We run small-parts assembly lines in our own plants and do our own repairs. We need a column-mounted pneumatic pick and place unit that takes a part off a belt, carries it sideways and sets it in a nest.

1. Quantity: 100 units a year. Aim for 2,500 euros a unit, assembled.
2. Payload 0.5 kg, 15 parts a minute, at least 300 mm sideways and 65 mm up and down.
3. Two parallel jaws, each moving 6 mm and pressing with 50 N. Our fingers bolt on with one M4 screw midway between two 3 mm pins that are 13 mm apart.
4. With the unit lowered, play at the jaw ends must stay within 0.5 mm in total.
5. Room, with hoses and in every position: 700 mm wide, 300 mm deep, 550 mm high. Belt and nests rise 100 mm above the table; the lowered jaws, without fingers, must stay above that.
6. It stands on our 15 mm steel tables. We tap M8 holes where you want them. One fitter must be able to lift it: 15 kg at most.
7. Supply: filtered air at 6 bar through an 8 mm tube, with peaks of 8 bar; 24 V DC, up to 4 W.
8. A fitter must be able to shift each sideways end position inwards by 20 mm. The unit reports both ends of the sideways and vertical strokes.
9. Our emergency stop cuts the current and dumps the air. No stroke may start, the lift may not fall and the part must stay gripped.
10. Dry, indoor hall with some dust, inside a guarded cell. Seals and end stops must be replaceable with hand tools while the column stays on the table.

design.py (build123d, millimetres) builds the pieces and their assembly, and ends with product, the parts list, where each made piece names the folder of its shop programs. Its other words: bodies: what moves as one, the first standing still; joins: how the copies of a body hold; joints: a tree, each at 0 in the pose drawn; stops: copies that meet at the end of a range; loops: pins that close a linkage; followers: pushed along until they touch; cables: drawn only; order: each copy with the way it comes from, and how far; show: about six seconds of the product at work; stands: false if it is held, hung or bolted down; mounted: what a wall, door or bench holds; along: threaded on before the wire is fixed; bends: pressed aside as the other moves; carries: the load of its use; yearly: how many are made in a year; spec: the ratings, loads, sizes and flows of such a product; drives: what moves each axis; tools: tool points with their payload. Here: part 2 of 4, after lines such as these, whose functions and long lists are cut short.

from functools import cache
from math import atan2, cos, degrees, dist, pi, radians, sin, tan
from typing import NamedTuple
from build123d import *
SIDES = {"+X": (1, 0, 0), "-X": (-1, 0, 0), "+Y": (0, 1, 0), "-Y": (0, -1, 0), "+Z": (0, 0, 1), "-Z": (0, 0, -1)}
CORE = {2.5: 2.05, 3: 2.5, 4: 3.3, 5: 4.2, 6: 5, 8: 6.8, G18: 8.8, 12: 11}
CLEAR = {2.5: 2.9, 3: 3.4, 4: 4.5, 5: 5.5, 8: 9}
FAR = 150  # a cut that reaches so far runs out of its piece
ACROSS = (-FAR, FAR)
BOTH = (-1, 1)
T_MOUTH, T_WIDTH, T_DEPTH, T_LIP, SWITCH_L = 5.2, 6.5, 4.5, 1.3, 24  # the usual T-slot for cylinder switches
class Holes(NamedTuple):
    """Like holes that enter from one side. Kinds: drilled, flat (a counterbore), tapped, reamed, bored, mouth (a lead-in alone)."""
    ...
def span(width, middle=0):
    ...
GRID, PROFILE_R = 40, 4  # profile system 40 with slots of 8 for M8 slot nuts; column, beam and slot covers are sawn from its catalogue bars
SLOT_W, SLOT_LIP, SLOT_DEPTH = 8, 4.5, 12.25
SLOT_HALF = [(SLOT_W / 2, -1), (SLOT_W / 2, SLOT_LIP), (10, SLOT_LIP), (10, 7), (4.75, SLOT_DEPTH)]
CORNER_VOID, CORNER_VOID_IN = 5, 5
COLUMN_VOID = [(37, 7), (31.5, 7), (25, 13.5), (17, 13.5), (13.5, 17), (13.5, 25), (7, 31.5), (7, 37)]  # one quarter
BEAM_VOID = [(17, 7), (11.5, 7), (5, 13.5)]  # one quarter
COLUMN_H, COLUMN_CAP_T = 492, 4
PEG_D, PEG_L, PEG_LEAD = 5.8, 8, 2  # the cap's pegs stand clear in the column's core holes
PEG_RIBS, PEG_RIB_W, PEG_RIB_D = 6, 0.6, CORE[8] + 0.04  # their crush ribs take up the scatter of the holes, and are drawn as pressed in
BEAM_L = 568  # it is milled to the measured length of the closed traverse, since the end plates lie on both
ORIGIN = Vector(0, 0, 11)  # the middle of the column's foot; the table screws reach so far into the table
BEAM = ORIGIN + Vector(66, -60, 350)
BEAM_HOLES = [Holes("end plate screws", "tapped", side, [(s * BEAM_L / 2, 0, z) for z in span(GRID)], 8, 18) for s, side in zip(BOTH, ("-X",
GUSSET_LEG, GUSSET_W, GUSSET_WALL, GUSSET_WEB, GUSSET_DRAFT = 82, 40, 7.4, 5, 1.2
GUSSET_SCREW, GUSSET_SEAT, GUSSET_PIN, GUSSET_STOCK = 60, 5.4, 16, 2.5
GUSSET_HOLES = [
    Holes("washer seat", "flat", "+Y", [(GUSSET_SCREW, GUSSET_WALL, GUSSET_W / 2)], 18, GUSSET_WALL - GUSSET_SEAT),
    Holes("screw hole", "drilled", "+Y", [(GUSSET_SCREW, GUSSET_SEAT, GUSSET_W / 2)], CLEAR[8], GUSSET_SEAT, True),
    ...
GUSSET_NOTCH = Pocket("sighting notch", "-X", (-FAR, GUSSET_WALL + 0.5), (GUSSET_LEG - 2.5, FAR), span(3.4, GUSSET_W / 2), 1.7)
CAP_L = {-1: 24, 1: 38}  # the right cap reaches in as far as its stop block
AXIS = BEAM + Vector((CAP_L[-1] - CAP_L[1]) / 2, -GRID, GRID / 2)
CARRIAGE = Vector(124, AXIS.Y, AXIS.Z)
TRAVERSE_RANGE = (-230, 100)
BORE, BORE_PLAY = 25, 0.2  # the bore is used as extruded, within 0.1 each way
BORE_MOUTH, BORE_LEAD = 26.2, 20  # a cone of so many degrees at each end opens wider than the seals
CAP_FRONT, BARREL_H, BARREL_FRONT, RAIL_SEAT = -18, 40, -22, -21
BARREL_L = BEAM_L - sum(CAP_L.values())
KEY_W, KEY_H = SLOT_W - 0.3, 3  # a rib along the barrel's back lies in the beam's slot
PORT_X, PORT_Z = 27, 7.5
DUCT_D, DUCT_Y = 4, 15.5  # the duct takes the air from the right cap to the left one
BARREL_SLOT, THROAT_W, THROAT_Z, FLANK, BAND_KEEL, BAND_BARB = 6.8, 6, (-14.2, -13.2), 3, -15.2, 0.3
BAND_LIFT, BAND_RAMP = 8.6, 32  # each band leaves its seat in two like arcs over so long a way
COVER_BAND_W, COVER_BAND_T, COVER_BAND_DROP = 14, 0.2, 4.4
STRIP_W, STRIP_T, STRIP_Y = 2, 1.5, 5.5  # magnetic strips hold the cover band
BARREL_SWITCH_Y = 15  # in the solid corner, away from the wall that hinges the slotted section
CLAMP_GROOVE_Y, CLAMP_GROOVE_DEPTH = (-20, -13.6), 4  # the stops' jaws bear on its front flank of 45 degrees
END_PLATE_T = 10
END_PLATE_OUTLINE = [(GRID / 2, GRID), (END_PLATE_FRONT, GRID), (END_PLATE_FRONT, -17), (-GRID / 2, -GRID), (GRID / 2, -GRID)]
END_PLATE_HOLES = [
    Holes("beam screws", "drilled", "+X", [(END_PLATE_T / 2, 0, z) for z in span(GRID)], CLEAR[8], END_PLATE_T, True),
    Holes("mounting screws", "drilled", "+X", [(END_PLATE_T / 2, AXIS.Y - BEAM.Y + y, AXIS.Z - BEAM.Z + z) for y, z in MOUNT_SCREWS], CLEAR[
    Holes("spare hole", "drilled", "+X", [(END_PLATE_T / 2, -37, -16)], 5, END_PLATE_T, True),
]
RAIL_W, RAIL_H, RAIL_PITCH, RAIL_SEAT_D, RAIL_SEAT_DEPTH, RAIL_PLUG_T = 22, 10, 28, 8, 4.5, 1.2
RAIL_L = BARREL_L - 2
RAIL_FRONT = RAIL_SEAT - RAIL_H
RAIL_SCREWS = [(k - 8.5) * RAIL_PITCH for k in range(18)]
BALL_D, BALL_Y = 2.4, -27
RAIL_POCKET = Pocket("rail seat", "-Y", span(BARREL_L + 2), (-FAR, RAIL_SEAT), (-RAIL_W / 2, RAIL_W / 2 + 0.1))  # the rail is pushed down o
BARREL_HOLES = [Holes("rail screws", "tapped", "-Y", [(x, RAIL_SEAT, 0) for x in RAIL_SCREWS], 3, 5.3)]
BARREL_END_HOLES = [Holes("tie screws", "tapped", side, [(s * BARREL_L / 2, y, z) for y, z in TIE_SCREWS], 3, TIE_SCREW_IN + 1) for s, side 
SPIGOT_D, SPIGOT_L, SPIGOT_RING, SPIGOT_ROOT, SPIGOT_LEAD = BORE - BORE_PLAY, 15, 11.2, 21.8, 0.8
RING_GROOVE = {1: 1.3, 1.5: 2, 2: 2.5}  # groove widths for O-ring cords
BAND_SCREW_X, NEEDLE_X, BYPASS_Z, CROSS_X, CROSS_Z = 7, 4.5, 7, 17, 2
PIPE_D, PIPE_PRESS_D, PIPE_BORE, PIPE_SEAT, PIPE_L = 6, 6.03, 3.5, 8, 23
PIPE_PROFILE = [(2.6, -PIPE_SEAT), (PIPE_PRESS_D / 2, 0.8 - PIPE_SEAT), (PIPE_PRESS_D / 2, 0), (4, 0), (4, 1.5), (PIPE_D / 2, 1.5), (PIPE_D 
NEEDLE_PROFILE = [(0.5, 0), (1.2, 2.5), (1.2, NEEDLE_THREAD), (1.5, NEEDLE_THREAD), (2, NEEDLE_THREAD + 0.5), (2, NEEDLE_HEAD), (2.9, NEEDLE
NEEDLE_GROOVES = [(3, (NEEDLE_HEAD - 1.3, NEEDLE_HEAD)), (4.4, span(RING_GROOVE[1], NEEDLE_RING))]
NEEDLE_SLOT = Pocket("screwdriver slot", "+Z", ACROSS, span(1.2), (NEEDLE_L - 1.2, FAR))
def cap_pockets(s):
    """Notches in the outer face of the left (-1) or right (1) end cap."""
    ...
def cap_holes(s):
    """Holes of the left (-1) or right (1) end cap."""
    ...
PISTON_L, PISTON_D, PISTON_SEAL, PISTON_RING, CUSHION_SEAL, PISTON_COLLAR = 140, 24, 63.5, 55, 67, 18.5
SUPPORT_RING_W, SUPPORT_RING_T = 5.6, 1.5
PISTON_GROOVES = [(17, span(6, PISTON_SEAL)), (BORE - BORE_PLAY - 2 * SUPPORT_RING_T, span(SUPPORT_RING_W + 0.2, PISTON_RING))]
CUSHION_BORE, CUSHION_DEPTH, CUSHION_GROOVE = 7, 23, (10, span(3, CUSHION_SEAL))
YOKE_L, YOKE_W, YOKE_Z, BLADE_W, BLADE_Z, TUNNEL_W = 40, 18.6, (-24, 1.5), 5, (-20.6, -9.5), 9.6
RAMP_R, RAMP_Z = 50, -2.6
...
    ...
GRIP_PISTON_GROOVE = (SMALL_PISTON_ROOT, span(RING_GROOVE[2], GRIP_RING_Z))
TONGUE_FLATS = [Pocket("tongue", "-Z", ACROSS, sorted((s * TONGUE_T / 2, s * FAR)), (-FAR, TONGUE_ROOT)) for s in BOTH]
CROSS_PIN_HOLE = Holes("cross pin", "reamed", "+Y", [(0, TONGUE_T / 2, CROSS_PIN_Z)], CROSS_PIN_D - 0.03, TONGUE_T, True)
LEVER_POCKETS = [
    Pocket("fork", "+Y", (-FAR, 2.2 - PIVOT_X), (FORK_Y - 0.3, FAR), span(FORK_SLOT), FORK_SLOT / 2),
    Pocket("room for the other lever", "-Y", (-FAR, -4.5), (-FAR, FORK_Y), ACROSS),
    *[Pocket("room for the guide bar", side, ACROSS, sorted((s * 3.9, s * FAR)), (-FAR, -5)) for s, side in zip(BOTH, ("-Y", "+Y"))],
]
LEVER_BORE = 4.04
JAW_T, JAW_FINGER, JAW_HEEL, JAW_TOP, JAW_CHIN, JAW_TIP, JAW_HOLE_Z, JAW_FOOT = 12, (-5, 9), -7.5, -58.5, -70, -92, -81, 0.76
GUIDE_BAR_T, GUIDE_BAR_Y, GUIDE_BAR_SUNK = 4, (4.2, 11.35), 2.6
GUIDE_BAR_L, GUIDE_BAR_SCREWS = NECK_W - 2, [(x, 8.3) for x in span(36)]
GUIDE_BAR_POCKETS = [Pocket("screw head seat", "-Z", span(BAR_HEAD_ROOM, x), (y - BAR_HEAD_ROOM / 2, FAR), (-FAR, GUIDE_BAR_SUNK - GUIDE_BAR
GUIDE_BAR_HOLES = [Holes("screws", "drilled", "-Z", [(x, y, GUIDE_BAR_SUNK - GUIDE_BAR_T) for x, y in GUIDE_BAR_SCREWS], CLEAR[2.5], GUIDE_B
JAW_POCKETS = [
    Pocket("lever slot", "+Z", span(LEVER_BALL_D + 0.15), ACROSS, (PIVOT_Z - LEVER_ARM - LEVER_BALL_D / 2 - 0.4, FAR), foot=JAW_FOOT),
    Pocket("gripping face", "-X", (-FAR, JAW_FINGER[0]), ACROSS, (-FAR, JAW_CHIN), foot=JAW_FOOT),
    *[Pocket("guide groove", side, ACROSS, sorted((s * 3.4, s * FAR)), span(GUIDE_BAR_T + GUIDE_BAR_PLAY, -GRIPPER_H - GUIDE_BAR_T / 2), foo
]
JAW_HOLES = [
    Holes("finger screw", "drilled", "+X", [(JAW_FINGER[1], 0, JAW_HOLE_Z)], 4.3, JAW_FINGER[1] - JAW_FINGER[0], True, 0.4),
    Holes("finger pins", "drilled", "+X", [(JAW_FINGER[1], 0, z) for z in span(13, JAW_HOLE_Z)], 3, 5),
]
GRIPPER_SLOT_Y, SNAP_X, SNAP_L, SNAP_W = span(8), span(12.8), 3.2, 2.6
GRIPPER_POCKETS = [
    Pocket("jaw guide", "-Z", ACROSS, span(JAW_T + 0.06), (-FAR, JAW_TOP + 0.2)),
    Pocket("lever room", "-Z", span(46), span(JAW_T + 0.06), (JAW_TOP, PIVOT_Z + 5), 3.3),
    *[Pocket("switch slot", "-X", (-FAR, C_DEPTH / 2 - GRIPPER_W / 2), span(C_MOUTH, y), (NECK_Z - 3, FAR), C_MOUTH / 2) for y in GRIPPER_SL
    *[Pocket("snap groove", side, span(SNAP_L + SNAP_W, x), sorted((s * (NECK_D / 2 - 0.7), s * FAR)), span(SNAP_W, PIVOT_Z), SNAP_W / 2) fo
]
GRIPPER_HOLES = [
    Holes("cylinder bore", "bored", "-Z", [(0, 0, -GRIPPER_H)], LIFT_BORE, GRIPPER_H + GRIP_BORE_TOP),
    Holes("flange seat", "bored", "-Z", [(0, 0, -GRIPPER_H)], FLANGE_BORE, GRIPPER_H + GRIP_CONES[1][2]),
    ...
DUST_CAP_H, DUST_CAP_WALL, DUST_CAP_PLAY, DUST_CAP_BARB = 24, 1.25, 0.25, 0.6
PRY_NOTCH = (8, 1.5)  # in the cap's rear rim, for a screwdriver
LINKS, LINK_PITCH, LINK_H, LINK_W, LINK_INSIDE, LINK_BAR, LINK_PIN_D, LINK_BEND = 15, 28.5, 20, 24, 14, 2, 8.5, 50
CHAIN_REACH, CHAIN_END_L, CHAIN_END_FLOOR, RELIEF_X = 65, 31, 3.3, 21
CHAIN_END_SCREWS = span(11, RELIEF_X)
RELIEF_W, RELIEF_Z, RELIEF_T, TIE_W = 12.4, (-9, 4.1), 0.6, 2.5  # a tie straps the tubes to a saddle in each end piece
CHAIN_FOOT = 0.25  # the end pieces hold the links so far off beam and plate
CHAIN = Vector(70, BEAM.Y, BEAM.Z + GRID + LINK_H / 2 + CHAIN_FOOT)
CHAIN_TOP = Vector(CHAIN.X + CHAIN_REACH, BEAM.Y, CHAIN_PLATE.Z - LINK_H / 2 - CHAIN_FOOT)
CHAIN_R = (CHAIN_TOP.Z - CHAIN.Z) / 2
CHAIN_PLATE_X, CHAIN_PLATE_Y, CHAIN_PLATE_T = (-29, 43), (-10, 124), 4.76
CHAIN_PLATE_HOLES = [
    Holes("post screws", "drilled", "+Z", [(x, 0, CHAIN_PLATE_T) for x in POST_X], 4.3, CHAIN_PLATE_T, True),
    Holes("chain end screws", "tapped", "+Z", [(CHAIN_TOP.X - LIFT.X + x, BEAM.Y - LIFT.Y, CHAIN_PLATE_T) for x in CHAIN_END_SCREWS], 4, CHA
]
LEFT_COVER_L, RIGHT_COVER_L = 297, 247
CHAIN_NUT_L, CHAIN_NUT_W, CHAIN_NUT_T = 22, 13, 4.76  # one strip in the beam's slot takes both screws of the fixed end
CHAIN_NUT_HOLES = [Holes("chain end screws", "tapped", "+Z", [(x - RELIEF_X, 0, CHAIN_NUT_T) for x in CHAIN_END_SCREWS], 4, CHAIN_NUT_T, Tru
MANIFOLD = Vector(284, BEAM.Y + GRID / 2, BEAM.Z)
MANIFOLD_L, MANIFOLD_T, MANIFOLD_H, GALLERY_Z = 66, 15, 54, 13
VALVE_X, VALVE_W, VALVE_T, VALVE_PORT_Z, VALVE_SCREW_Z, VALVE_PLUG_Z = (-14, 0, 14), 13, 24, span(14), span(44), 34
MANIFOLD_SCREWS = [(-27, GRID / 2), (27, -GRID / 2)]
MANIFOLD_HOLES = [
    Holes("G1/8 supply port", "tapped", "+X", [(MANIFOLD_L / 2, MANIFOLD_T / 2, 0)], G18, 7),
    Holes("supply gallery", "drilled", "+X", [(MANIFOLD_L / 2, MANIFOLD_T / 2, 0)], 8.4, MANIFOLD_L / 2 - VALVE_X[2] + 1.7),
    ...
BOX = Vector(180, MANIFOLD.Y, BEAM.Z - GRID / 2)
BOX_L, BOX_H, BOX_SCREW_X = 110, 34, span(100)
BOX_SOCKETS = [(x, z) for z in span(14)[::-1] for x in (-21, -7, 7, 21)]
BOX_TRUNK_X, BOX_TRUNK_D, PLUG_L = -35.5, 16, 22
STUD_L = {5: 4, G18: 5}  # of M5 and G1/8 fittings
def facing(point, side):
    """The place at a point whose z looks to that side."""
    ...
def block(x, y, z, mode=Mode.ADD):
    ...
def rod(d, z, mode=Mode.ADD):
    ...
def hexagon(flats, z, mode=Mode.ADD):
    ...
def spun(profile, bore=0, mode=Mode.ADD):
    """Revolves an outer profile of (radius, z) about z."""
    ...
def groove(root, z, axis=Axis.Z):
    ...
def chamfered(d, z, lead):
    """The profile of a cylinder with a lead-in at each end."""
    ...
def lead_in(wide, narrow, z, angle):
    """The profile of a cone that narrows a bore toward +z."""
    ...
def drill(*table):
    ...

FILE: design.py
def mill(*pockets):
    for pocket in pockets:
        k = "XYZ".index(pocket.side[1])
        deep, wide, high = (pocket[2 + (k + i) % 3] for i in range(3))
        w, h = wide[1] - wide[0], high[1] - high[0]
        with BuildSketch((Plane.YZ, Plane.ZX, Plane.XY)[k].offset(deep[0])) as outline:
            with Locations((sum(wide) / 2, sum(high) / 2)):
                if not pocket.r:
                    Rectangle(w, h)
                elif min(w, h) - 2 * pocket.r < 1e-6:
                    SlotOverall(max(w, h), min(w, h), rotation=90 * (h > w))
                else:
                    RectangleRounded(w, h, pocket.r)
        room = extrude(outline.sketch, deep[1] - deep[0], mode=Mode.PRIVATE)
        if pocket.foot:
            room = room.solid().fillet(pocket.foot, room.edges().group_by(Axis((0, 0, 0), SIDES[pocket.side]))[0])
        add(room, mode=Mode.SUBTRACT)


def both_sides(half):
    """The outline that is symmetric about its upright axis, from its right half."""
    return half + [(-x, y) for x, y in reversed(half)]


def whole(quarter):
    """The outline that is symmetric about both axes, from its first quarter."""
    half = both_sides(quarter)
    return half + [(x, -y) for x, y in reversed(half)]


# ================================================================ frame


def profile_section(w, h, void):
    cells = [[(k + 0.5) * GRID - size / 2 for k in range(size // GRID)] for size in (w, h)]
    mouths = [Location((x, s * h / 2), 90 + 90 * s) for x in cells[0] for s in BOTH] + [Location((s * w / 2, y), 90 * s) for y in cells[1] for s in BOTH]
    with BuildSketch() as section:
        RectangleRounded(w, h, PROFILE_R)
        with Locations(mouths):
            Polygon(*SLOT_HALF, *[(-x, y) for x, y in reversed(SLOT_HALF)], align=None, mode=Mode.SUBTRACT)
        with GridLocations(GRID, GRID, w // GRID, h // GRID):
            Circle(CORE[8] / 2, mode=Mode.SUBTRACT)
        with GridLocations(w - 2 * CORNER_VOID_IN, h - 2 * CORNER_VOID_IN, 2, 2):
            RectangleRounded(CORNER_VOID, CORNER_VOID, 1.5, mode=Mode.SUBTRACT)
        Polygon(*whole(void), align=None, mode=Mode.SUBTRACT)
    return section.sketch


def make_column():
    with BuildPart() as part:
        extrude(profile_section(2 * GRID, 2 * GRID, COLUMN_VOID), COLUMN_H)
    return part.part


def column_cap_peg():
    with BuildPart() as part:
        with BuildSketch():
            Circle(PEG_D / 2)
            with PolarLocations(PEG_D / 2, PEG_RIBS):
                Rectangle(PEG_D / 2, PEG_RIB_W)
        extrude(amount=-PEG_L)
        spun([(PEG_D / 2 - 0.4, -PEG_L), (PEG_RIB_D / 2, PEG_LEAD - PEG_L), (PEG_RIB_D / 2, 0)], mode=Mode.INTERSECT)
    return part.part


def make_column_cap():
    peg = column_cap_peg()
    with BuildPart() as part:
        with BuildSketch():
            RectangleRounded(2 * GRID, 2 * GRID, PROFILE_R)
        extrude(amount=COLUMN_CAP_T)
        fillet(part.edges().group_by(Axis.Z)[-1], 1.5)
        with GridLocations(GRID, GRID, 2, 2):
            add(peg)
    return part.part


def make_beam():
    with BuildPart() as part:
        extrude(Plane.YZ * profile_section(GRID, 2 * GRID, BEAM_VOID), BEAM_L / 2, both=True)
        drill(*BEAM_HOLES)
    return part.part


def slot_cover_section():
    """A channel whose barbs snap behind the lips of a slot of 8."""
    leg, barb, inside = SLOT_W / 2 + 0.02, SLOT_W / 2 + 0.45, SLOT_W / 2 - 0.9
    half = [(barb, -0.2), (barb, 0), (leg, 0), (leg, SLOT_LIP + 0.05), (barb, SLOT_LIP + 0.05), (barb, SLOT_LIP + 0.4), (leg - 0.2, SLOT_LIP + 1.8), (inside, SLOT_LIP + 1.8), (inside, 0.8)]
    with BuildSketch() as section:
        Polygon(*half, *[(-x, y) for x, y in reversed(half)], align=None)
    return section.sketch


def make_slot_cover(length=BEAM_L - 1):
    with BuildPart() as part:
        extrude(Plane.YZ * slot_cover_section(), length / 2, both=True)
    return part.part


def make_left_slot_cover():
    return make_slot_cover(LEFT_COVER_L)


def make_right_slot_cover():
    return make_slot_cover(RIGHT_COVER_L)


def gusset_casting():
    """The bracket as it leaves the sand, with stock on its two seats."""
    slope = tan(radians(GUSSET_DRAFT))
    with BuildPart() as part:
        for z in (0, GUSSET_W):
            back, wall, tip = z * slope - GUSSET_STOCK, GUSSET_WALL - z * slope, GUSSET_LEG - z * slope
            with BuildSketch(Plane.XY.offset(z)) as legs:
                Polygon((back, back), (tip, back), (tip, wall), (wall, wall), (wall, tip), (back, tip), align=None)
                fillet(legs.vertices().sort_by_distance((wall, wall, 0))[0], 3)
        loft(ruled=True)
        for z in (0, GUSSET_WEB):
            wall, tip = GUSSET_WALL - 0.5 - z * slope, GUSSET_LEG - 1 - z * slope
            with BuildSketch(Plane.XY.offset(z)):
                Polygon((1, 1), (tip, 1), (tip, wall), (wall, tip), (1, tip), align=None)
        loft(ruled=True)
        fillet(part.edges().filter_by_position(Axis.Z, *span(0.1, GUSSET_WEB)).sort_by(SortBy.LENGTH)[:-1], 2)
    return part.part


def make_gusset_bracket():
    with BuildPart() as part:
        add(gusset_casting())
        block((0, FAR), (0, FAR), ACROSS, Mode.INTERSECT)
        mill(GUSSET_NOTCH)
        drill(*GUSSET_HOLES)
    return part.part


def make_end_plate():
    with BuildPart() as part:
        with BuildSketch(Plane.YZ):
            Polygon(*END_PLATE_OUTLINE, align=None)
        extrude(amount=END_PLATE_T / 2, both=True)
        drill(*END_PLATE_HOLES)
    return part.part


# ================================================================ traverse


def band_flank():
    return [(THROAT_W / 2 + FLANK, THROAT_Z[1] + FLANK), (THROAT_W / 2, THROAT_Z[1])]


def under_throat(y):
    """The point of the throat's lower face that lies so far from the middle."""
    return y, THROAT_Z[0] + THROAT_W / 2 - y


def barrel_section():
    top, (front, rear), deep = BARREL_H / 2, CLAMP_GROOVE_Y, CLAMP_GROOVE_DEPTH
    with BuildSketch() as section:
        with Locations((BARREL_FRONT, 0)):
            Rectangle(top - BARREL_FRONT, BARREL_H, align=(Align.MIN, Align.CENTER))
        fillet(section.vertices(), 1)
        with Locations((top, 0)):
            Rectangle(2 * KEY_H, KEY_W)
        chamfer(section.vertices().group_by(Axis.X)[-1], 0.8)
        Circle(BORE / 2, mode=Mode.SUBTRACT)
        Polygon(*both_sides([*band_flank(), under_throat(THROAT_W / 2), under_throat(BARREL_SLOT / 2), (BARREL_SLOT / 2, -top)])[::-1], align=None, mode=Mode.SUBTRACT)
        with Locations((DUCT_Y, PORT_Z)):
            Circle(DUCT_D / 2, mode=Mode.SUBTRACT)
        with Locations((BARREL_SWITCH_Y, top - T_DEPTH)):
            Rectangle(T_MOUTH, T_DEPTH, align=(Align.CENTER, Align.MIN), mode=Mode.SUBTRACT)
            RectangleRounded(T_WIDTH, T_DEPTH - T_LIP, 0.4, align=(Align.CENTER, Align.MIN), mode=Mode.SUBTRACT)
        for s in BOTH:
            Polygon(*[(front, s * top), (front + deep, s * (top - deep)), (rear, s * (top - deep)), (rear, s * top)][::s], align=None, mode=Mode.SUBTRACT)
        with Locations((STRIP_Y, -top), (-STRIP_Y, -top)):
            Rectangle(STRIP_W, 2 * STRIP_T, mode=Mode.SUBTRACT)
    return section.sketch


def make_barrel():
    with BuildPart() as part:
        extrude(Plane.YZ * barrel_section(), BARREL_L / 2, both=True)
        with BuildPart(mode=Mode.PRIVATE) as cone:
            spun(lead_in(BORE_MOUTH, BORE, -BARREL_L / 2, BORE_LEAD))
        add([facing((0, 0, 0), side) * cone.part for side in ("-X", "+X")], mode=Mode.SUBTRACT)
        mill(RAIL_POCKET)
        drill(*BARREL_HOLES, *BARREL_END_HOLES)
    return part.part


def end_cap(s):
    with BuildPart() as part:
        block((0, s * CAP_L[s]), (CAP_FRONT, BARREL_H / 2), span(BARREL_H))
        fillet(part.edges().filter_by(Axis.X), 1)
        with BuildSketch(Plane.YZ):
            Circle(SPIGOT_D / 2)
        extrude(amount=-s * SPIGOT_L)
        chamfer(part.edges().group_by(Axis.X)[0 if s > 0 else -1], SPIGOT_LEAD)
        groove(SPIGOT_ROOT, span(RING_GROOVE[2], -s * SPIGOT_RING), Axis.X)
        mill(*cap_pockets(s))
        drill(*cap_holes(s))
    return part.part


def make_left_end_cap():
    return end_cap(-1)


def make_right_end_cap():
    return end_cap(1)


def make_cushion_pipe():
    with BuildPart() as part:
        spun(PIPE_PROFILE, PIPE_BORE)
    return part.part


def make_cushion_screw():
    with BuildPart() as part:
        spun(NEEDLE_PROFILE)
        for root, z in NEEDLE_GROOVES:
            groove(root, z)
        mill(NEEDLE_SLOT)
    return part.part


def make_traverse_piston():
    with BuildPart() as part:
        with BuildSketch(Plane.YZ):
            Circle(PISTON_COLLAR / 2)
        extrude(amount=PISTON_L / 2, both=True)
        chamfer(part.edges().filter_by(GeomType.CIRCLE), 1)
        with BuildSketch(Plane.YZ):
            Circle(PISTON_D / 2)
        extrude(amount=PISTON_SEAL, both=True)
        for s, side in zip(BOTH, ("-X", "+X")):
            for root, x in PISTON_GROOVES:
                groove(root, (s * x[0], s * x[1]), Axis.X)
            drill(Holes("cushion chamber", "drilled", side, [(s * PISTON_L / 2, 0, 0)], CUSHION_BORE, CUSHION_DEPTH, lead=0.3))
            with Locations(facing((0, 0, 0), side)):
                rod(*CUSHION_GROOVE, Mode.SUBTRACT)
        with BuildSketch(Plane.XZ):  # the ramps lay the band back into its seat
            with Locations((0, RAMP_Z - RAMP_R)):
                SlotCenterToCenter(YOKE_L, 2 * RAMP_R)
        extrude(amount=TUNNEL_W / 2, both=True, mode=Mode.SUBTRACT)
        mill(PISTON_NOTCH)
        drill(*PISTON_HOLES)
    return part.part


def make_piston_yoke():
    with BuildPart() as part:
        block(span(YOKE_L), span(YOKE_W), YOKE_Z)
        mill(*YOKE_POCKETS)
        drill(*YOKE_HOLES)
    return part.part


def make_slide_shoe():
    with BuildPart() as part:
        with BuildSketch():
            SlotOverall(SHOE_L, SHOE_W)
        extrude(amount=SHOE_T)
    return part.part


def ramp_radius(lift):
    return (BAND_RAMP**2 + lift**2) / (4 * abs(lift))


def make_band_guide():
    """Its two arcs lift the sealing band and the cover band past the yoke; it lies flat, with the traverse's z as its y."""
    heel = YOKE_L / 2
    with BuildPart() as part:
        with BuildSketch() as outline:
            with Locations((heel, 0)):
                Rectangle(BAND_GUIDE_L, FAR, align=(Align.MIN, Align.CENTER))
            for seat, lift, s in ((BAND_KEEL, BAND_LIFT, 1), (-BARREL_H / 2, COVER_BAND_DROP, -1)):
                with Locations((heel, seat + s * (lift - ramp_radius(lift)))):
                    Circle(ramp_radius(lift), mode=Mode.INTERSECT)
            fillet(outline.vertices().group_by(Axis.X)[-1], 3)
            fillet(outline.vertices().group_by(Axis.X)[0], 0.8)
            with Locations((GUIDE_KEY_X, GUIDE_KEY_Z)):
                Circle(GUIDE_KEY_D / 2)
                Rectangle(heel - GUIDE_KEY_X + 1, GUIDE_KEY_NECK, align=(Align.MIN, Align.CENTER))
        extrude(amount=BLADE_W)
    return part.part


def make_driver():
    with BuildPart() as part:
        with BuildSketch(Plane.XY.offset(DRIVER_Z[0])) as outline:
            Rectangle(DRIVER_L, DRIVER_W)
            Rectangle(TANG_W, -TANG_FRONT, align=(Align.CENTER, Align.MAX))
            fillet(outline.vertices().filter_by_position(Axis.X, *span(TANG_W + 1)), 2.5)
        extrude(amount=DRIVER_Z[1] - DRIVER_Z[0])
        mill(*DRIVER_POCKETS)
        drill(*DRIVER_HOLES)
    return part.part


def make_scraper():
    with BuildPart() as part:
        block(span(COVER_BAND_W), (0, SCRAPER_Z[1] - SCRAPER_Z[0]), (0, SCRAPER_T))
    return part.part


def band(section, seat, lift):
    """A band along the barrel that leaves its seat where it passes the yoke."""
    at, end = CARRIAGE.X - AXIS.X, BARREL_L / 2 - 0.5
    with BuildPart() as part:
        with BuildLine(Plane.XZ) as path:
            for s in BOTH:
                crest = (at + s * YOKE_L / 2, seat + lift)
                middle, foot = (crest[0] + s * BAND_RAMP / 2, seat + lift / 2), (crest[0] + s * BAND_RAMP, seat)
                TangentArc(crest, middle, tangent=(s, 0))
                TangentArc(foot, middle, tangent=(-s, 0))
                Line(foot, (s * end, seat))
            Line(*[(x, seat + lift) for x in span(YOKE_L, at)])
        sweep(Plane.YZ.offset(-end) * section, path.wire())
        with Locations([(x, 0, 0) for x in span(BARREL_L - 2 * BAND_SCREW_X)]):
            rod(CLEAR[3], ACROSS, Mode.SUBTRACT)
    return part.part


def make_sealing_band():
    keel = THROAT_W / 2 - 0.1
    with BuildSketch() as section:
        Polygon(*both_sides([band_flank()[0], (keel, THROAT_Z[1] - 0.1), under_throat(keel), under_throat(THROAT_W / 2 + BAND_BARB), (keel - 0.1, BAND_KEEL)])[::-1], align=None)
        Circle(BORE / 2, mode=Mode.SUBTRACT)
    return band(section.sketch, BAND_KEEL, BAND_LIFT)


def make_cover_band():
    with BuildSketch() as section:
        with Locations((0, -BARREL_H / 2)):
            Rectangle(COVER_BAND_W, COVER_BAND_T, align=(Align.CENTER, Align.MAX))
    return band(section.sketch, -BARREL_H / 2, -COVER_BAND_DROP)


def make_magnetic_strip():
    with BuildPart() as part:
        block(span(BARREL_L - 1), span(STRIP_W - 0.05), (0, STRIP_T))
    return part.part


def make_band_lock():
    with BuildPart() as part:
        block(span(LOCK_L), span(LOCK_W), (0, LOCK_H))
        drill(*LOCK_HOLES)
    return part.part


def make_band_clamp():
    with BuildPart() as part:
        with BuildSketch():
            RectangleRounded(LOCK_L, COVER_BAND_W, 1)
            Circle(CLEAR[3] / 2, mode=Mode.SUBTRACT)
        extrude(amount=BAND_CLAMP_T)
    return part.part


def make_guide_rail():
    with BuildPart() as part:
        with BuildSketch(Plane.YZ) as section:
            with Locations((RAIL_FRONT + RAIL_H / 2, 0)):
                Rectangle(RAIL_H, RAIL_W)
            chamfer(section.vertices(), 0.5)
            with Locations([(BALL_Y, z) for z in span(RAIL_W)]):
                Circle(BALL_D / 2 + 0.02, mode=Mode.SUBTRACT)
        extrude(amount=RAIL_L / 2, both=True)
        mouths = [(x, RAIL_FRONT, 0) for x in RAIL_SCREWS]
        drill(Holes("screw heads", "flat", "-Y", mouths, RAIL_SEAT_D, RAIL_SEAT_DEPTH), Holes("screws", "drilled", "-Y", mouths, CLEAR[3], RAIL_H, True))
        for x, side in zip(span(RAIL_L), ("-X", "+X")):
            drill(Holes("end holes", "drilled", side, [(x, RAIL_FRONT + RAIL_H / 2, z) for z in span(14)], 3, 4))
    return part.part


def make_rail_plug():
    with BuildPart() as part:
        spun(chamfered(RAIL_SEAT_D + 0.04, (-RAIL_PLUG_T, 0), 0.25))
    return part.part


def make_ball_unit():
    """A block whose balls return through its two cheeks, with a turning cap and wiper screwed on each end."""
    with BuildPart() as part:
        body = span(BALL_UNIT_L - 2 * WIPER_L)
        block(body, (CARRIAGE_WEB, BARREL_FRONT - 1), span(BALL_UNIT_W))
        chamfer(part.edges().filter_by(Axis.X), 0.5)
        block(span(BALL_UNIT_L), (CARRIAGE_WEB + 0.5, BARREL_FRONT - 1.5), span(BALL_UNIT_W - 1))
        block(ACROSS, (RAIL_FRONT - 0.3, FAR), span(RAIL_W + 0.6), Mode.SUBTRACT)
        with BuildSketch(Plane.YZ):
            with Locations([(BALL_Y, z) for z in span(RAIL_W)]):
                Circle(BALL_D / 2)
        extrude(amount=body[1], both=True)
        for x, side in zip(span(BALL_UNIT_L), ("-X", "+X")):
            with Locations([facing((x, BALL_Y - 1, z), side) for z in span(2 * BALL_SCREW_Z)]):
                rod(3.8, (0, 0.9))
                rod(1.5, (0, 0.9), Mode.SUBTRACT)
        drill(Holes("screws", "flat", "-Y", [(x, CARRIAGE_WEB, z) for x in BALL_SCREW_X for z in span(2 * BALL_SCREW_Z)], 3, BALL_THREAD_L))
    return part.part


def make_carriage():
    with BuildPart() as part:
        block(span(CARRIAGE_L), (CARRIAGE_FRONT, CHIN_Y), (CHIN_Z[0], BARREL_H / 2))
        chamfer(part.edges().group_by(Axis.Z)[0].sort_by(Axis.Y)[0], CHIN_BEVEL)
        mill(*CARRIAGE_POCKETS)
        drill(*CARRIAGE_HOLES)
    return part.part


def stop_jaw(outline, corners):
    with BuildSketch(Plane.YZ) as section:
        Polygon(*outline, align=None)
        fillet([v for v in section.vertices() if any(dist((v.X, v.Y), corner) < 1e-6 for corner in corners)], STOP_CORNER)
    extrude(section.sketch, STOP_L / 2, both=True)


def make_stop_block():
    hook = [*[(y, -z) for y, z in TOOTH], (RAIL_FRONT, -TOOTH_ROOT)]
    with BuildPart() as part:
        stop_jaw([*hook, (RAIL_FRONT, STOP_TOP), (STOP_FRONT, STOP_TOP), (STOP_FRONT, CHIN_Z[0] + STOP_BEVEL), (STOP_FRONT + STOP_BEVEL, CHIN_Z[0]), (STOP_REAR, CHIN_Z[0])], hook[2:])
        drill(*STOP_HOLES)
    return part.part


def make_stop_clamp():
    """It rocks on its heel, so that the screw loads its tooth."""
    heel, lip, gap = STOP_FRONT + CLAMP_HEEL, BARREL_FRONT - 1.5, TOOTH_TIP - STOP_TOP
    hollows = [(heel + gap, TOOTH_TIP), (lip, TOOTH_ROOT), TOOTH[2]]
    with BuildPart() as part:
        stop_jaw([(STOP_FRONT, CLAMP_TOP), (STOP_FRONT, STOP_TOP), (heel, STOP_TOP), hollows[0], (lip - TOOTH_ROOT + TOOTH_TIP, TOOTH_TIP), hollows[1], *TOOTH[::-1], (STOP_REAR, CLAMP_TOP)], hollows)
        drill(*CLAMP_HOLES)
    return part.part


def make_shock_absorber():
    with BuildPart() as part:
        spun([(5, -ABSORBER_L), (5.6, 0.6 - ABSORBER_L), (5.6, 16 - ABSORBER_L), (6, 16.5 - ABSORBER_L), (6, -0.6), (5.4, 0)])
        rod(4.06, (-30, 0), Mode.SUBTRACT)
        hexagon(5, (-ABSORBER_L, 4 - ABSORBER_L), Mode.SUBTRACT)
    return part.part


def make_absorber_plunger():
    with BuildPart() as part:
        rod(4, (ABSORBER_STROKE - 30, ABSORBER_STROKE + 0.5))
        spun(chamfered(9.5, (ABSORBER_STROKE + 0.5, ABSORBER_STROKE + 0.5 + ABSORBER_TIP_L), 0.6))
    return part.part


def make_switch():
    with BuildPart() as part:
        block(span(SWITCH_L), span(T_MOUTH - 0.2), (-T_DEPTH, -0.1))
        block(span(4, -5), span(T_WIDTH - 0.3), (-T_LIP - 1.5, 0.04 - T_LIP))  # its screw turns this cam under the lips; turned back, it lifts out
        with Locations((-5, 0, 0)):
            rod(1.5, (-1.2, 0), Mode.SUBTRACT)
    return part.part


# ================================================================ lift


def make_adapter():
    with BuildPart() as part:
        block(span(ADAPTER_W), (-ADAPTER_T, 0), ADAPTER_Z)
        drill(*ADAPTER_HOLES)
    return part.part


def make_lift_cylinder():
    with BuildPart() as part:
        block(span(LIFT_W), (-LIFT_D / 2 - RIB_H, LIFT_D / 2), (0, LIFT_H))
        mill(*LIFT_POCKETS, *LIFT_UNDERCUTS)
        drill(*LIFT_HOLES)
        spun(lead_in(*LIFT_MOUTH), mode=Mode.SUBTRACT)
    return part.part


def lift_plate(s):
    with BuildPart() as part:
        with BuildSketch() as outline:
            Rectangle(LIFT_W, LIFT_D)
            with Locations((0, -LIFT_D / 2)):
                Trapezoid(RIB_W - 0.5, RIB_H, 50, rotation=180, align=(Align.CENTER, Align.MIN))
            fillet(outline.vertices().filter_by_position(Axis.X, -RIB_W, RIB_W), 2.5)
        extrude(amount=s * LIFT_PLATE_T)
        rod(LIFT_SPIGOT_D, (0, -s * LIFT_SPIGOT_L))
        chamfer(part.edges().group_by(Axis.Z)[0 if s > 0 else -1], 0.4)
        mill(lift_plate_step(s))
        drill(*lift_plate_holes(s))
        if s < 0:
            rod(ROD_SEAL_D, ROD_SEAL_Z, Mode.SUBTRACT)
    return part.part


def make_upper_lift_plate():
    return lift_plate(1)


def make_lower_lift_plate():
    return lift_plate(-1)


def bush(bore, d, length):
    with BuildPart() as part:
        spun(chamfered(d + BUSH_PRESS, (0, length), 0.3), bore)
        chamfer(part.edges().filter_by(GeomType.CIRCLE).group_by(SortBy.RADIUS)[0], 0.3)
    return part.part


def make_guide_bush():
    return bush(GUIDE_D, BUSH_D, BUSH_L)


def make_rod_bush():
    return bush(ROD_D, ROD_BUSH_D, ROD_BUSH_L)


def make_guide_rod():
    with BuildPart() as part:
        spun(chamfered(GUIDE_D - GUIDE_PLAY, (0, GUIDE_L), 0.4))
        drill(ROD_END_HOLE, ROD_MAGNET_HOLE)
    return part.part


def make_piston_rod():
    with BuildPart() as part:
        spun(chamfered(ROD_D - ROD_PLAY, (0, ROD_L), 0.3) + [(3, ROD_L), (3, ROD_L + ROD_STUD_L - 0.7), (2.3, ROD_L + ROD_STUD_L)])
        groove(*ROD_RELIEF)
        mill(*ROD_FLATS)
        drill(ROD_END_HOLE)
    return part.part


def lift_piston_profile():
    hub = chamfered(MAGNET_HUB_D, (0, LIFT_PISTON_L), 0.3)
    lands = (MAGNET_HUB_L, LIFT_PISTON_L - MAGNET_HUB_L)
    return [*hub[:2], (MAGNET_HUB_D / 2, lands[0]), *chamfered(SMALL_PISTON_D, lands, 0.3), (MAGNET_HUB_D / 2, lands[1]), *hub[2:]]


def make_lift_piston():
    with BuildPart() as part:
        spun(lift_piston_profile(), 6)
        groove(SMALL_PISTON_ROOT, span(RING_GROOVE[2], LIFT_PISTON_L / 2))
    return part.part


def make_damper():
    return make_washer(DAMPER_D, ROD_D + 0.4, DAMPER_T)

def make_yoke_plate():
    with BuildPart() as part:
        block(span(LIFT_W), span(LIFT_D), (-YOKE_PLATE_T, 0))
        chamfer(part.edges().filter_by(Axis.Z), YOKE_PLATE_CORNER)
        drill(*YOKE_PLATE_HOLES)
    return part.part


def make_post():
    with BuildPart() as part:
        spun([(1.5, -POST_STUD_L), (2, 0.5 - POST_STUD_L), (2, 0), (POST_D / 2, 0), (POST_D / 2, POST_L)])
        groove(*POST_RELIEF)
        mill(*POST_FLATS)
        drill(POST_HOLE)
    return part.part


def chain_plate_blank():
    with BuildSketch() as outline:
        with Locations((CHAIN_PLATE_X[0], CHAIN_PLATE_Y[0])):
            RectangleRounded(CHAIN_PLATE_X[1] - CHAIN_PLATE_X[0], CHAIN_PLATE_Y[1] - CHAIN_PLATE_Y[0], 2, align=Align.MIN)
    return outline.sketch


def make_chain_plate():
    with BuildPart() as part:
        extrude(chain_plate_blank(), CHAIN_PLATE_T)
        drill(*CHAIN_PLATE_HOLES)
    return part.part


def chain_nut_blank():
    with BuildSketch() as outline:
        RectangleRounded(CHAIN_NUT_L, CHAIN_NUT_W, 2)
    return outline.sketch


def make_chain_nut():
    with BuildPart() as part:
        extrude(chain_nut_blank(), CHAIN_NUT_T)
        drill(*CHAIN_NUT_HOLES)
    return part.part


# ================================================================ gripper


def make_gripper_bracket():
    with BuildPart() as part:
        block(span(ANGLE_W), ANGLE_Y, (-ANGLE_H, 0))
        chamfer(part.edges().filter_by(Axis.Y).group_by(Axis.Z)[0], ANGLE_CORNER)
        mill(*ANGLE_POCKETS)
        drill(*ANGLE_HOLES)
    return part.part


def make_gripper_body():
    with BuildPart() as part:
        block(span(GRIPPER_W), span(GRIPPER_D), (NECK_Z, 0))
        chamfer(part.edges().filter_by(Axis.Z), GRIPPER_CORNER)
        with BuildSketch(Plane.XY.offset(-GRIPPER_H)):
            RectangleRounded(NECK_W, NECK_D, 1)
        extrude(amount=GRIPPER_H + NECK_Z)
        mill(*GRIPPER_POCKETS)
        drill(*GRIPPER_HOLES)
        for cone in GRIP_CONES:
            spun(lead_in(*cone, SEAL_LEAD), mode=Mode.SUBTRACT)
        rod(*CIRCLIP_GROOVE, Mode.SUBTRACT)
    return part.part


def make_gripper_piston():
    with BuildPart() as part:
        spun(GRIP_PISTON_PROFILE)
        groove(*GRIP_PISTON_GROOVE)
        mill(*TONGUE_FLATS)
        drill(CROSS_PIN_HOLE)
    return part.part


def make_rod_flange():
    with BuildPart() as part:
        spun(FLANGE_PROFILE, ROD_D)
        chamfer(part.edges().filter_by(GeomType.CIRCLE).group_by(SortBy.RADIUS)[0], 0.3)
        groove(*FLANGE_GROOVE)
        rod(*FLANGE_ROD_GROOVE, Mode.SUBTRACT)
    return part.part


def lever_outline():
    with BuildSketch() as outline:
        Circle(LEVER_HUB_D / 2)
        Rectangle(FORK_L, FORK_H, align=(Align.MAX, Align.CENTER))
        Rectangle(LEVER_NECK, LEVER_ARM, align=(Align.CENTER, Align.MAX))
        with Locations((0, -LEVER_ARM)):
            Circle(LEVER_BALL_D / 2)
        fillet([v for v in outline.vertices() if abs(abs(v.X) - LEVER_NECK / 2) < 1e-6], 2.5)
        fillet(outline.vertices().group_by(Axis.X)[0], 1)
    return outline.sketch


def make_lever():
    with BuildPart() as part:
        extrude(Plane.XZ * lever_outline(), LEVER_W / 2, both=True)
        mill(*LEVER_POCKETS)
        drill(Holes("pivot", "drilled", "+Y", [(0, LEVER_W / 2, 0)], LEVER_BORE, LEVER_W, True))
    return part.part


def make_jaw():
    with BuildPart() as part:
        block((JAW_HEEL, JAW_FINGER[1]), span(JAW_T), (JAW_TIP, JAW_TOP))
        chamfer(part.edges().filter_by(Axis.Y).group_by(Axis.X)[-1], 0.6)
        mill(*JAW_POCKETS)
        drill(*JAW_HOLES)
    return part.part


def make_guide_bar():
    with BuildPart() as part:
        block(span(GUIDE_BAR_L), GUIDE_BAR_Y, (-GUIDE_BAR_T, 0))
        mill(*GUIDE_BAR_POCKETS)
        drill(*GUIDE_BAR_HOLES)
    return part.part


def make_dust_cap():
    w, d, floor = NECK_W + 2 * DUST_CAP_PLAY, NECK_D + 2 * DUST_CAP_PLAY, NECK_Z - DUST_CAP_H
    with BuildPart() as part:
        with BuildSketch(Plane.XY.offset(floor)):
            RectangleRounded(w + 2 * DUST_CAP_WALL, d + 2 * DUST_CAP_WALL, 1 + DUST_CAP_WALL)
            Rectangle(2 * (JAW_X + JAW_FINGER[1] + 0.55), JAW_T + 1.1, mode=Mode.SUBTRACT)
        extrude(amount=DUST_CAP_H)
        with BuildSketch(Plane.XY.offset(floor + DUST_CAP_WALL)):
            RectangleRounded(w, d, 1)
        extrude(amount=DUST_CAP_H, mode=Mode.SUBTRACT)
        tip, edge = NECK_D / 2 - DUST_CAP_BARB, PIVOT_Z - SNAP_W / 2 + 0.05
        for x in SNAP_X:
            with BuildSketch(Plane.YZ.offset(x)):  # barbs: a flat ramp leads them in, and they hold by a face of 45 degrees
                Polygon((tip, edge + DUST_CAP_BARB + 0.3), (tip, edge + DUST_CAP_BARB), (d / 2, edge - DUST_CAP_PLAY), (d / 2, edge + SNAP_W + 0.2), align=None)
                mirror(about=Plane.YZ)
            extrude(amount=SNAP_L / 2, both=True)
        block(span(PRY_NOTCH[0]), (0, FAR), (NECK_Z - PRY_NOTCH[1], FAR), Mode.SUBTRACT)
    return part.part


# ================================================================ drag chain; a link runs from x = 0 to its pitch, and bends toward +z


def chain_piece(x, inner_at, outer_at):
    """Two side walls over x, with an inner cheek, an outer cheek or both at the pivots given."""
    parting = (LINK_W + LINK_INSIDE) / 4
    with BuildPart() as part:
        block(x, (LINK_INSIDE / 2, LINK_W / 2), span(LINK_H))
        for pivot, cheek, rest, eye in ((inner_at, (LINK_INSIDE / 2, parting - 0.1), (parting - 0.1, FAR), LINK_PIN_D + 0.1), (outer_at, (parting, LINK_W / 2), (0, parting), LINK_PIN_D)):
            if pivot is not None:
                with Locations(facing((pivot, 0, 0), "+Y")):
                    rod(LINK_H + 0.4, rest, Mode.SUBTRACT)
                with BuildSketch(Plane.XZ):  # room for the neighbour, whose shoulder ends the bend
                    with Locations((pivot, 0)):
                        reach = LINK_H * tan(radians(LINK_BEND / 2))
                        Polygon((0, 0), (reach, LINK_H), (-reach, LINK_H), align=None)
                extrude(amount=LINK_W, both=True, mode=Mode.SUBTRACT)
                with Locations(facing((pivot, 0, 0), "+Y")):
                    rod(LINK_H - 0.1, cheek)
                    rod(eye, ACROSS, Mode.SUBTRACT)
        mirror(about=Plane.XZ)
        block(x, span(LINK_INSIDE - 0.4), (-LINK_H / 2, LINK_BAR - LINK_H / 2))
    return part.part


def make_chain_link():
    middle = span(LINK_PITCH - LINK_H - 0.6, LINK_PITCH / 2)
    with BuildPart() as part:
        add(chain_piece((0.1, LINK_PITCH - 0.1), 0, LINK_PITCH))
        for s in BOTH:
            block(middle, span(LINK_INSIDE), (s * LINK_H / 2, s * (LINK_H / 2 - LINK_BAR)))
            block(span(7, LINK_PITCH / 2), (s * (LINK_W / 2 - 1.5), s * FAR), span(1.4, LINK_H / 2 - 3), Mode.SUBTRACT)
    return part.part


def chain_end(s):
    """The end piece that leads into the first link (-1), or that the last link leads into (1)."""
    foot = -LINK_H / 2 - CHAIN_FOOT
    with BuildPart() as part:
        add(chain_piece((s * 0.1, s * CHAIN_END_L), *((0, None)[::s])))
        block((s * (LINK_H / 2 + 0.5), s * CHAIN_END_L), span(LINK_W), (foot, foot + CHAIN_END_FLOOR))
        saddle = span(TIE_W + 0.3, s * RELIEF_X)
        block(saddle, span(LINK_INSIDE), ACROSS, Mode.SUBTRACT)
        block(saddle, span(RELIEF_W), (RELIEF_Z[0], -RELIEF_Z[1]))
        with Locations([(s * x, 0, 0) for x in CHAIN_END_SCREWS]):
            rod(CLEAR[4], ACROSS, Mode.SUBTRACT)
    return part.part


def make_fixed_chain_end():
    return chain_end(-1)


def make_moving_chain_end():
    return chain_end(1)


def make_relief_tie():
    with BuildPart() as part:
        block(span(TIE_W), span(RELIEF_W + 2 * RELIEF_T), (RELIEF_Z[0] - RELIEF_T, RELIEF_Z[1] + RELIEF_T))
        block(span(4), span(4), (RELIEF_Z[1], RELIEF_Z[1] + 3.5))
        block(ACROSS, span(RELIEF_W), RELIEF_Z, Mode.SUBTRACT)
    return part.part


def make_chain_pin():
    with BuildPart() as part:
        spun(chamfered(LINK_PIN_D, (LINK_INSIDE / 2, LINK_W / 2 + 0.3), 0.3))
    return part.part


def root_of(f, low, high):
    for _ in range(40):
        middle = (low + high) / 2
        low, high = (middle, high) if f(middle) < 0 else (low, middle)
    return low


def chain_laid(run):
    """The pivots (x, z) of a chain that lies so far along the beam before it turns up and back."""

    def track(s):
        turn = min(max(s - run, 0) / CHAIN_R, pi)
        return -min(s, run) - CHAIN_R * sin(turn) + max(s - run - pi * CHAIN_R, 0), CHAIN_R * (1 - cos(turn))

    s, pivots = 0, [track(0)]
    for _ in range(LINKS):
        s = root_of(lambda u: dist(track(u), pivots[-1]) - LINK_PITCH, s, s + 2 * LINK_PITCH)
        pivots.append(track(s))
    return pivots


@cache
def chain_pose(traverse):
    """Each link's first pivot and its slope, with the carriage moved by so much."""
    pivots = chain_laid(root_of(lambda run: CHAIN_REACH + traverse - chain_laid(run)[-1][0], 0, LINKS * LINK_PITCH - pi * CHAIN_R))
    return [(CHAIN + Vector(a[0], 0, a[1]), abs(degrees(atan2(b[1] - a[1], a[0] - b[0])))) for a, b in zip(pivots, pivots[1:])]


def chain_bends(traverse):
    slopes = [0] + [slope for _, slope in chain_pose(traverse)]
    return [b - a for a, b in zip(slopes, slopes[1:])]


# ================================================================ air and signals


def make_manifold():
    with BuildPart() as part:
        block(span(MANIFOLD_L), (0, MANIFOLD_T), span(MANIFOLD_H))
        drill(*MANIFOLD_HOLES)
    return part.part


def make_valve():
    with BuildPart() as part:
        block(span(VALVE_W), (0, VALVE_T), span(MANIFOLD_H))
        coils = span(VALVE_T / 2, VALVE_T / 2 + 0.5)
        for y in coils:
            block(span(VALVE_W - 1), span(VALVE_T / 2 - 1, y), span(2 * VALVE_PLUG_Z - MANIFOLD_H, VALVE_PLUG_Z))
        drill(
            Holes("hand overrides", "flat", "+Z", [(0, y, 2 * VALVE_PLUG_Z - MANIFOLD_H / 2) for y in coils], 3, 1),
            Holes("ports 2 and 4", "flat", "+Y", [(0, VALVE_T, z) for z in VALVE_PORT_Z], 5, 8),
            Holes("ports 1, 3 and 5", "flat", "-Y", [(0, 0, z) for z in (-GALLERY_Z, 0, GALLERY_Z)], 3.3, 8),
            Holes("screws", "drilled", "+Y", [(0, VALVE_T, z) for z in VALVE_SCREW_Z], CLEAR[3], VALVE_T, True),
            Holes("M8 socket", "flat", "+Y", [(0, VALVE_T, VALVE_PLUG_Z)], 8, 8),
        )
    return part.part


def make_distributor():
    with BuildPart() as part:
        block(span(BOX_L), (0, MANIFOLD_T), span(BOX_H))
        fillet(part.edges().filter_by(Axis.Y), 4)
        with Locations(facing((BOX_TRUNK_X, MANIFOLD_T, 0), "+Y")):  # M16 connector (IEC 61076-2-106) for the controller's cable
            rod(BOX_TRUNK_D, (0, 12))
            rod(BOX_TRUNK_D - 2.5, (3, 12), Mode.SUBTRACT)
        drill(
            Holes("M8 sockets", "flat", "+Y", [(x, MANIFOLD_T, z) for x, z in BOX_SOCKETS], 8, 8),
            Holes("screws", "drilled", "+Y", [(x, MANIFOLD_T, 0) for x in BOX_SCREW_X], CLEAR[4], MANIFOLD_T, True),
        )
    return part.part


def make_cable_plug():
    with BuildPart() as part:
        spun([(3.5, -6), (4, -5.5), (4, 0), (5, 0), (5, 7), (4.3, 7), (4.3, 15), (2.3, PLUG_L)])
    return part.part


def make_fitting(thread, d, length, tube):
    with BuildPart() as part:
        spun([*shank(thread, STUD_L[thread]), (d / 2 - 0.5, 0), (d / 2 - 0.5, length - 11), (d / 2, length - 10), (d / 2, length - 3), (tube / 2 + 1, length - 3), (tube / 2 + 1, length - 1.5), (d / 2, length - 1.5), (d / 2, length)], thread / 2)
        hexagon(round(d - 0.1), (0, 4))
        rod(thread / 2, ACROSS, Mode.SUBTRACT)
        rod(tube + 0.1, (length - 11, length), Mode.SUBTRACT)
    return part.part


def make_throttle(thread, d, length, tube, height, reach, aside=0):
    """A one-way flow control valve: banjo body, knurled screw, and a push-in socket along x, which may swivel on an arm at its side."""
    with BuildPart() as part:
        spun([*shank(thread, STUD_L[thread]), (d / 2, 0), (d / 2, length - 11), (1.8, length - 11), (1.8, length - 5), (d / 3, length - 5), (d / 3, length - 0.6), (d / 3 - 0.6, length)])
        hexagon(round(0.85 * d), (length - 11, length - 7.5))
        if aside:
            with Locations(facing((0, 0, height), "+Y")):
                rod(tube + 2, (0, aside))
        with Locations(facing((0, aside, height), "+X")):
            rod(tube + 4.5, (-5 if aside else 0, reach - 3))
            rod(tube + 2, (0, reach))
            rod(tube + 4.5, (reach - 1.5, reach))
            rod(tube + 0.1, (reach - 11, reach), Mode.SUBTRACT)
            rod(tube - 2, (0, reach), Mode.SUBTRACT)
        rod(thread / 2, (-FAR, height + 2.5), Mode.SUBTRACT)
        if aside:
            with Locations(facing((0, 0, height), "+Y")):
                rod(tube - 2.5, (0, aside), Mode.SUBTRACT)
    return part.part


def make_silencer():
    with BuildPart() as part:
        spun([(2.5, -4), (2.5, 0), (3.6, 0), (3.6, 4), (2.8, 13)])
        hexagon(8, (0, 4))
        rod(3, (-4, 10), Mode.SUBTRACT)
    return part.part


def make_cable_tie(tail=0):
    """Round three 4 mm tubes that lie side by side along x."""
    with BuildPart() as part:
        with BuildSketch():
            SlotOverall(14, 5.4)
            SlotOverall(12.2, 3.6, mode=Mode.SUBTRACT)
        extrude(amount=1.25, both=True)
        block((6.5, 10), span(4), span(4))
        if tail:
            block(span(0.8, 8.5), (0, tail), span(2.5))
    return part.part


# ================================================================ standard parts

CAP_HEAD = {2.5: (4.5, 2), 3: (5.5, 2.5), 4: (7, 3), 5: (8.5, 4), 6: (10, 5), 8: (13, 6)}  # ISO 4762: head, key
BUTTON_HEAD = {3: (5.7, 2), 4: (7.6, 2.5), 8: (14, 5)}  # ISO 7380: head, key
WASHER_8 = (16, 8.4, 1.6)  # ISO 7089
SLOT_NUT_L = 22


def shank(d, length):
    tip = min(0.12 * d, 0.6)
    return [(d / 2 - tip, -length), (d / 2, tip - length), (d / 2, 0)]


def make_cap_screw(d, length):
    head, key = CAP_HEAD[d]
    with BuildPart() as part:
        spun([*shank(d, length), (head / 2, 0), (head / 2, 0.9 * d), (0.45 * head, d)])
        hexagon(key, (0.45 * d, d), Mode.SUBTRACT)
    return part.part


def make_button_screw(d, length):
    (head, key), high = BUTTON_HEAD[d], 0.55 * d
    with BuildPart() as part:
        with BuildSketch(Plane.XZ):
            with BuildLine():
                Polyline((0.62 * key, high), (0, high), (0, -length), *shank(d, length), (head / 2, 0), (head / 2, 0.15 * high))
                RadiusArc((0.62 * key, high), (head / 2, 0.15 * high), 0.45 * head)
            make_face()
        revolve(axis=Axis.Z)
        hexagon(key, (0.4 * high, high), Mode.SUBTRACT)
    return part.part


def make_set_screw(d, length):
    with BuildPart() as part:
        spun(shank(d, length))
        hexagon(d / 2, (-0.39 * min(length, 6), 0), Mode.SUBTRACT)
    return part.part


def make_nut(d, flats, high):
    with BuildPart() as part:
        hexagon(flats, (0, high))
        spun([(flats / 2, 0), (0.6 * flats, 0.06 * flats), (0.6 * flats, high - 0.06 * flats), (flats / 2, high)], d, Mode.INTERSECT)
    return part.part


def make_washer(d, bore, thick):
    with BuildPart() as part:
        spun([(d / 2, 0), (d / 2, thick)], bore)
    return part.part


def make_pin(d, length, bore=0):
    with BuildPart() as part:
        spun(chamfered(d, (0, length), 0.3), bore)
    return part.part


def make_slot_nut(d):
    """Lies along x under the lips of a slot whose mouth is at z = 0."""
    half = [(4, -SLOT_LIP - 6.5), (6.75, -SLOT_LIP - 3), (6.75, -SLOT_LIP), (SLOT_W / 2 - 0.15, -SLOT_LIP), (SLOT_W / 2 - 0.15, 2 - SLOT_LIP)]
    with BuildPart() as part:
        with BuildSketch(Plane.YZ):
            Polygon(*half, *[(-y, z) for y, z in reversed(half)], align=None)
        extrude(amount=SLOT_NUT_L / 2, both=True)
        rod(d, ACROSS, Mode.SUBTRACT)
    return part.part


def make_o_ring(bore, cord):
    with BuildPart() as part:
        Torus((bore + cord) / 2, cord / 2)
    return part.part


def make_lip_seal(bore, d, high, lip=0.25):
    """A U-ring whose lips point to +z and press on both its seats."""
    a, b, wall, top = bore / 2, d / 2, (d - bore) / 8, high / 2
    with BuildPart() as part:
        with BuildSketch(Plane.XZ):
            Polygon((a, -top), (b, -top), (b + lip, top), (b - wall, top), ((a + b) / 2, 0), (a + wall, top), (a - 0.25, top), align=None)
        revolve(axis=Axis.Z)
    return part.part


def make_support_ring():
    with BuildPart() as part:
        root = PISTON_GROOVES[1][0]
        spun([(root / 2 + SUPPORT_RING_T, z) for z in span(SUPPORT_RING_W)], root)
        block((0, FAR), span(1), ACROSS, Mode.SUBTRACT)
    return part.part


def make_circlip():
    with BuildPart() as part:
        with BuildSketch():
            Circle(CIRCLIP_GROOVE[0] / 2)
            with Locations((0.4, 0)):
                Circle(9.4, mode=Mode.SUBTRACT)
            with Locations((8.4, 3.6), (8.4, -3.6)):
                Circle(1.9)
                Circle(1, mode=Mode.SUBTRACT)
            Rectangle(FAR, 3.6, align=(Align.MIN, Align.CENTER), mode=Mode.SUBTRACT)
        extrude(amount=1)
    return part.part


# ================================================================ places


def at(origin, x=0, y=0, z=0, side="+Z", along=None):
    """The place so far from an origin, with its z to that side and its x along the other."""
    return Location(Plane(Vector(origin) + Vector(x, y, z), x_dir=SIDES.get(along, along) or ((0, 0, 1) if "X" in side else (1, 0, 0)), z_dir=SIDES[side]))


def copies(piece, places):
    return [place * piece for place in places]


OUTWARD = {-1: "-X", 1: "+X"}
GUSSETS = [
    at(ORIGIN, -GRID, -GRID, 0, "+X", "+Z"),
    at(ORIGIN, GRID, -GRID, 0, "+Y", "+Z"),
    at((-GRID, -GRID, BEAM.Z + GRID), side="-Z", along="-X"),
    at((GRID, -GRID, BEAM.Z - GRID)),
]
GUSSET_LEGS = [at((GUSSET_SCREW, 0, GUSSET_W / 2), side="+Y", along="+X"), at((0, GUSSET_SCREW, GUSSET_W / 2), side="+X", along="+Z")]
SLOT_SEATS = [GUSSETS[k] * GUSSET_LEGS[leg] for k, leg in ((0, 0), (1, 0), (2, 1), (3, 1), (2, 0), (3, 0))]
TABLE_SEATS = [gusset * GUSSET_LEGS[1] for gusset in GUSSETS[:2]]
BEAM_SEATS = [at(BEAM, s * (BEAM_L / 2 + END_PLATE_T), 0, z, OUTWARD[s]) for s in BOTH for z in span(GRID)]
CAPS = {s: AXIS + Vector(s * BARREL_L / 2, 0, 0) for s in BOTH}
STOPS = {s: Vector(x, AXIS.Y, AXIS.Z) for s, x in zip(BOTH, STOP_FACES)}
ABSORBERS = {s: at(STOPS[s], -s * ABSORBER_OUT, ABSORBER_Y, ABSORBER_Z, OUTWARD[-s]) for s in BOTH}
SLEEVES = [
    *[at(CARRIAGE, x, CARRIAGE_FRONT + SLEEVE_L / 2, 0, "-Y") for x in ADAPTER_SCREWS[:2]],
    *[at(LIFT, x, (LIFT_D + SLEEVE_L) / 2, z, "-Y") for x, z in LIFT_SLEEVES],
    *[at(GRIPPER, x, (GRIPPER_D + SLEEVE_L) / 2, GRIPPER_SCREW_Z, "-Y") for x in GRIPPER_SCREW_X],
]
LIFT_PORTS_Z = (LIFT_H + LIFT_PLATE_T / 2, -LIFT_PLATE_T / 2)
LIFT_THROTTLES = [at(LIFT, LIFT_W / 2, LIFT_PORT_Y, z, "+X", way) for z, way in zip(LIFT_PORTS_Z, ((0, 1, 1), (0, 0, 1)))]
TRAVERSE_THROTTLES = [at(CAPS[1], PORT_X, CAP_FRONT, z, "-Y", "+Z") for z in (PORT_Z, -PORT_Z)]
TRAVERSE_SWITCHES = [at(CARRIAGE, t, BARREL_SWITCH_Y, BARREL_H / 2, "+Z", OUTWARD[-s]) for s, t in zip(BOTH, TRAVERSE_RANGE)]
LIFT_SWITCHES = [at(LIFT, LIFT_W / 2, LIFT_SWITCH_Y, LIFT_SWITCH_Z + z, "+X", "+Z") for z in (0, LIFT_STROKE)]
GRIPPER_FITTINGS = [at(GRIPPER, GRIPPER_W / 2, 0, z, "+X", "+Y") for z in GRIPPER_PORTS]
VALVE_PORTS = [at(MANIFOLD, x, MANIFOLD_T + VALVE_T, z, "+Y") for x in VALVE_X for z in VALVE_PORT_Z]
VALVE_PLUGS = [at(MANIFOLD, x, MANIFOLD_T + VALVE_T, VALVE_PLUG_Z, "+Y") for x in VALVE_X]
BOX_PLUGS = [at(BOX, x, MANIFOLD_T, z, "+Y") for x, z in BOX_SOCKETS[:4] + BOX_SOCKETS[5:]]
REAR_SEATS = [at(MANIFOLD, x, 0, z, "+Y") for x, z in MANIFOLD_SCREWS] + [at(BOX, x, side="+Y") for x in BOX_SCREW_X]
CHAIN_SEATS = [at(CHAIN, x, 0, -LINK_H / 2 - CHAIN_FOOT) for x in CHAIN_END_SCREWS]
CHAIN_LINKS = [Pos(pivot) * Rot(0, slope, 0) * Rot(0, 0, 180) for pivot, slope in chain_pose(0)]
CHAIN_PIVOTS = [pivot for pivot, _ in chain_pose(0)] + [CHAIN_TOP]
GRIPPER_HALVES = [Pos(GRIPPER) * Rot(0, 0, turn) for turn in (180, 0)]
LANE = 4.3  # the spacing of tubes that lie side by side
TIES = [at(ORIGIN, 190, -100, 472, "-Y", "+X"), at(ORIGIN, 177, LIFT.Y + LIFT_PORT_Y, 374, "-Z", "+X")]
LONG_TIE = Location(Plane(ORIGIN + Vector(165, -50, 405), x_dir=(0, 1, -0.25), z_dir=(1, 0.05, 0.2)))

if __name__ == "__main__":
    assembly = Compound(children=[
        Pos(ORIGIN) * make_column(),  # Column-1
        at(ORIGIN, z=COLUMN_H) * make_column_cap(),  # Column cap-1
        *copies(make_gusset_bracket(), GUSSETS),  # Gusset bracket
        *copies(make_slot_nut(8), SLOT_SEATS),  # Slot nut M8
        *copies(make_washer(*WASHER_8), [seat * Pos(0, 0, GUSSET_SEAT) for seat in SLOT_SEATS + TABLE_SEATS] + BEAM_SEATS),  # Washer M8
        *copies(make_cap_screw(8, 18), [seat * Pos(0, 0, GUSSET_SEAT + WASHER_8[2]) for seat in SLOT_SEATS]),  # Gusset screw
        *copies(make_button_screw(8, 18), [seat * Pos(0, 0, GUSSET_SEAT + WASHER_8[2]) for seat in TABLE_SEATS]),  # Table screw
        Pos(BEAM) * make_beam(),  # Beam-1
        at(BEAM, 0, -GRID / 2, -GRID / 2, "+Y") * make_slot_cover(),  # Slot cover-1
        at(BEAM, (LEFT_COVER_L - BEAM_L + 1) / 2, 0, GRID, "-Z") * make_left_slot_cover(),  # Left slot cover-1
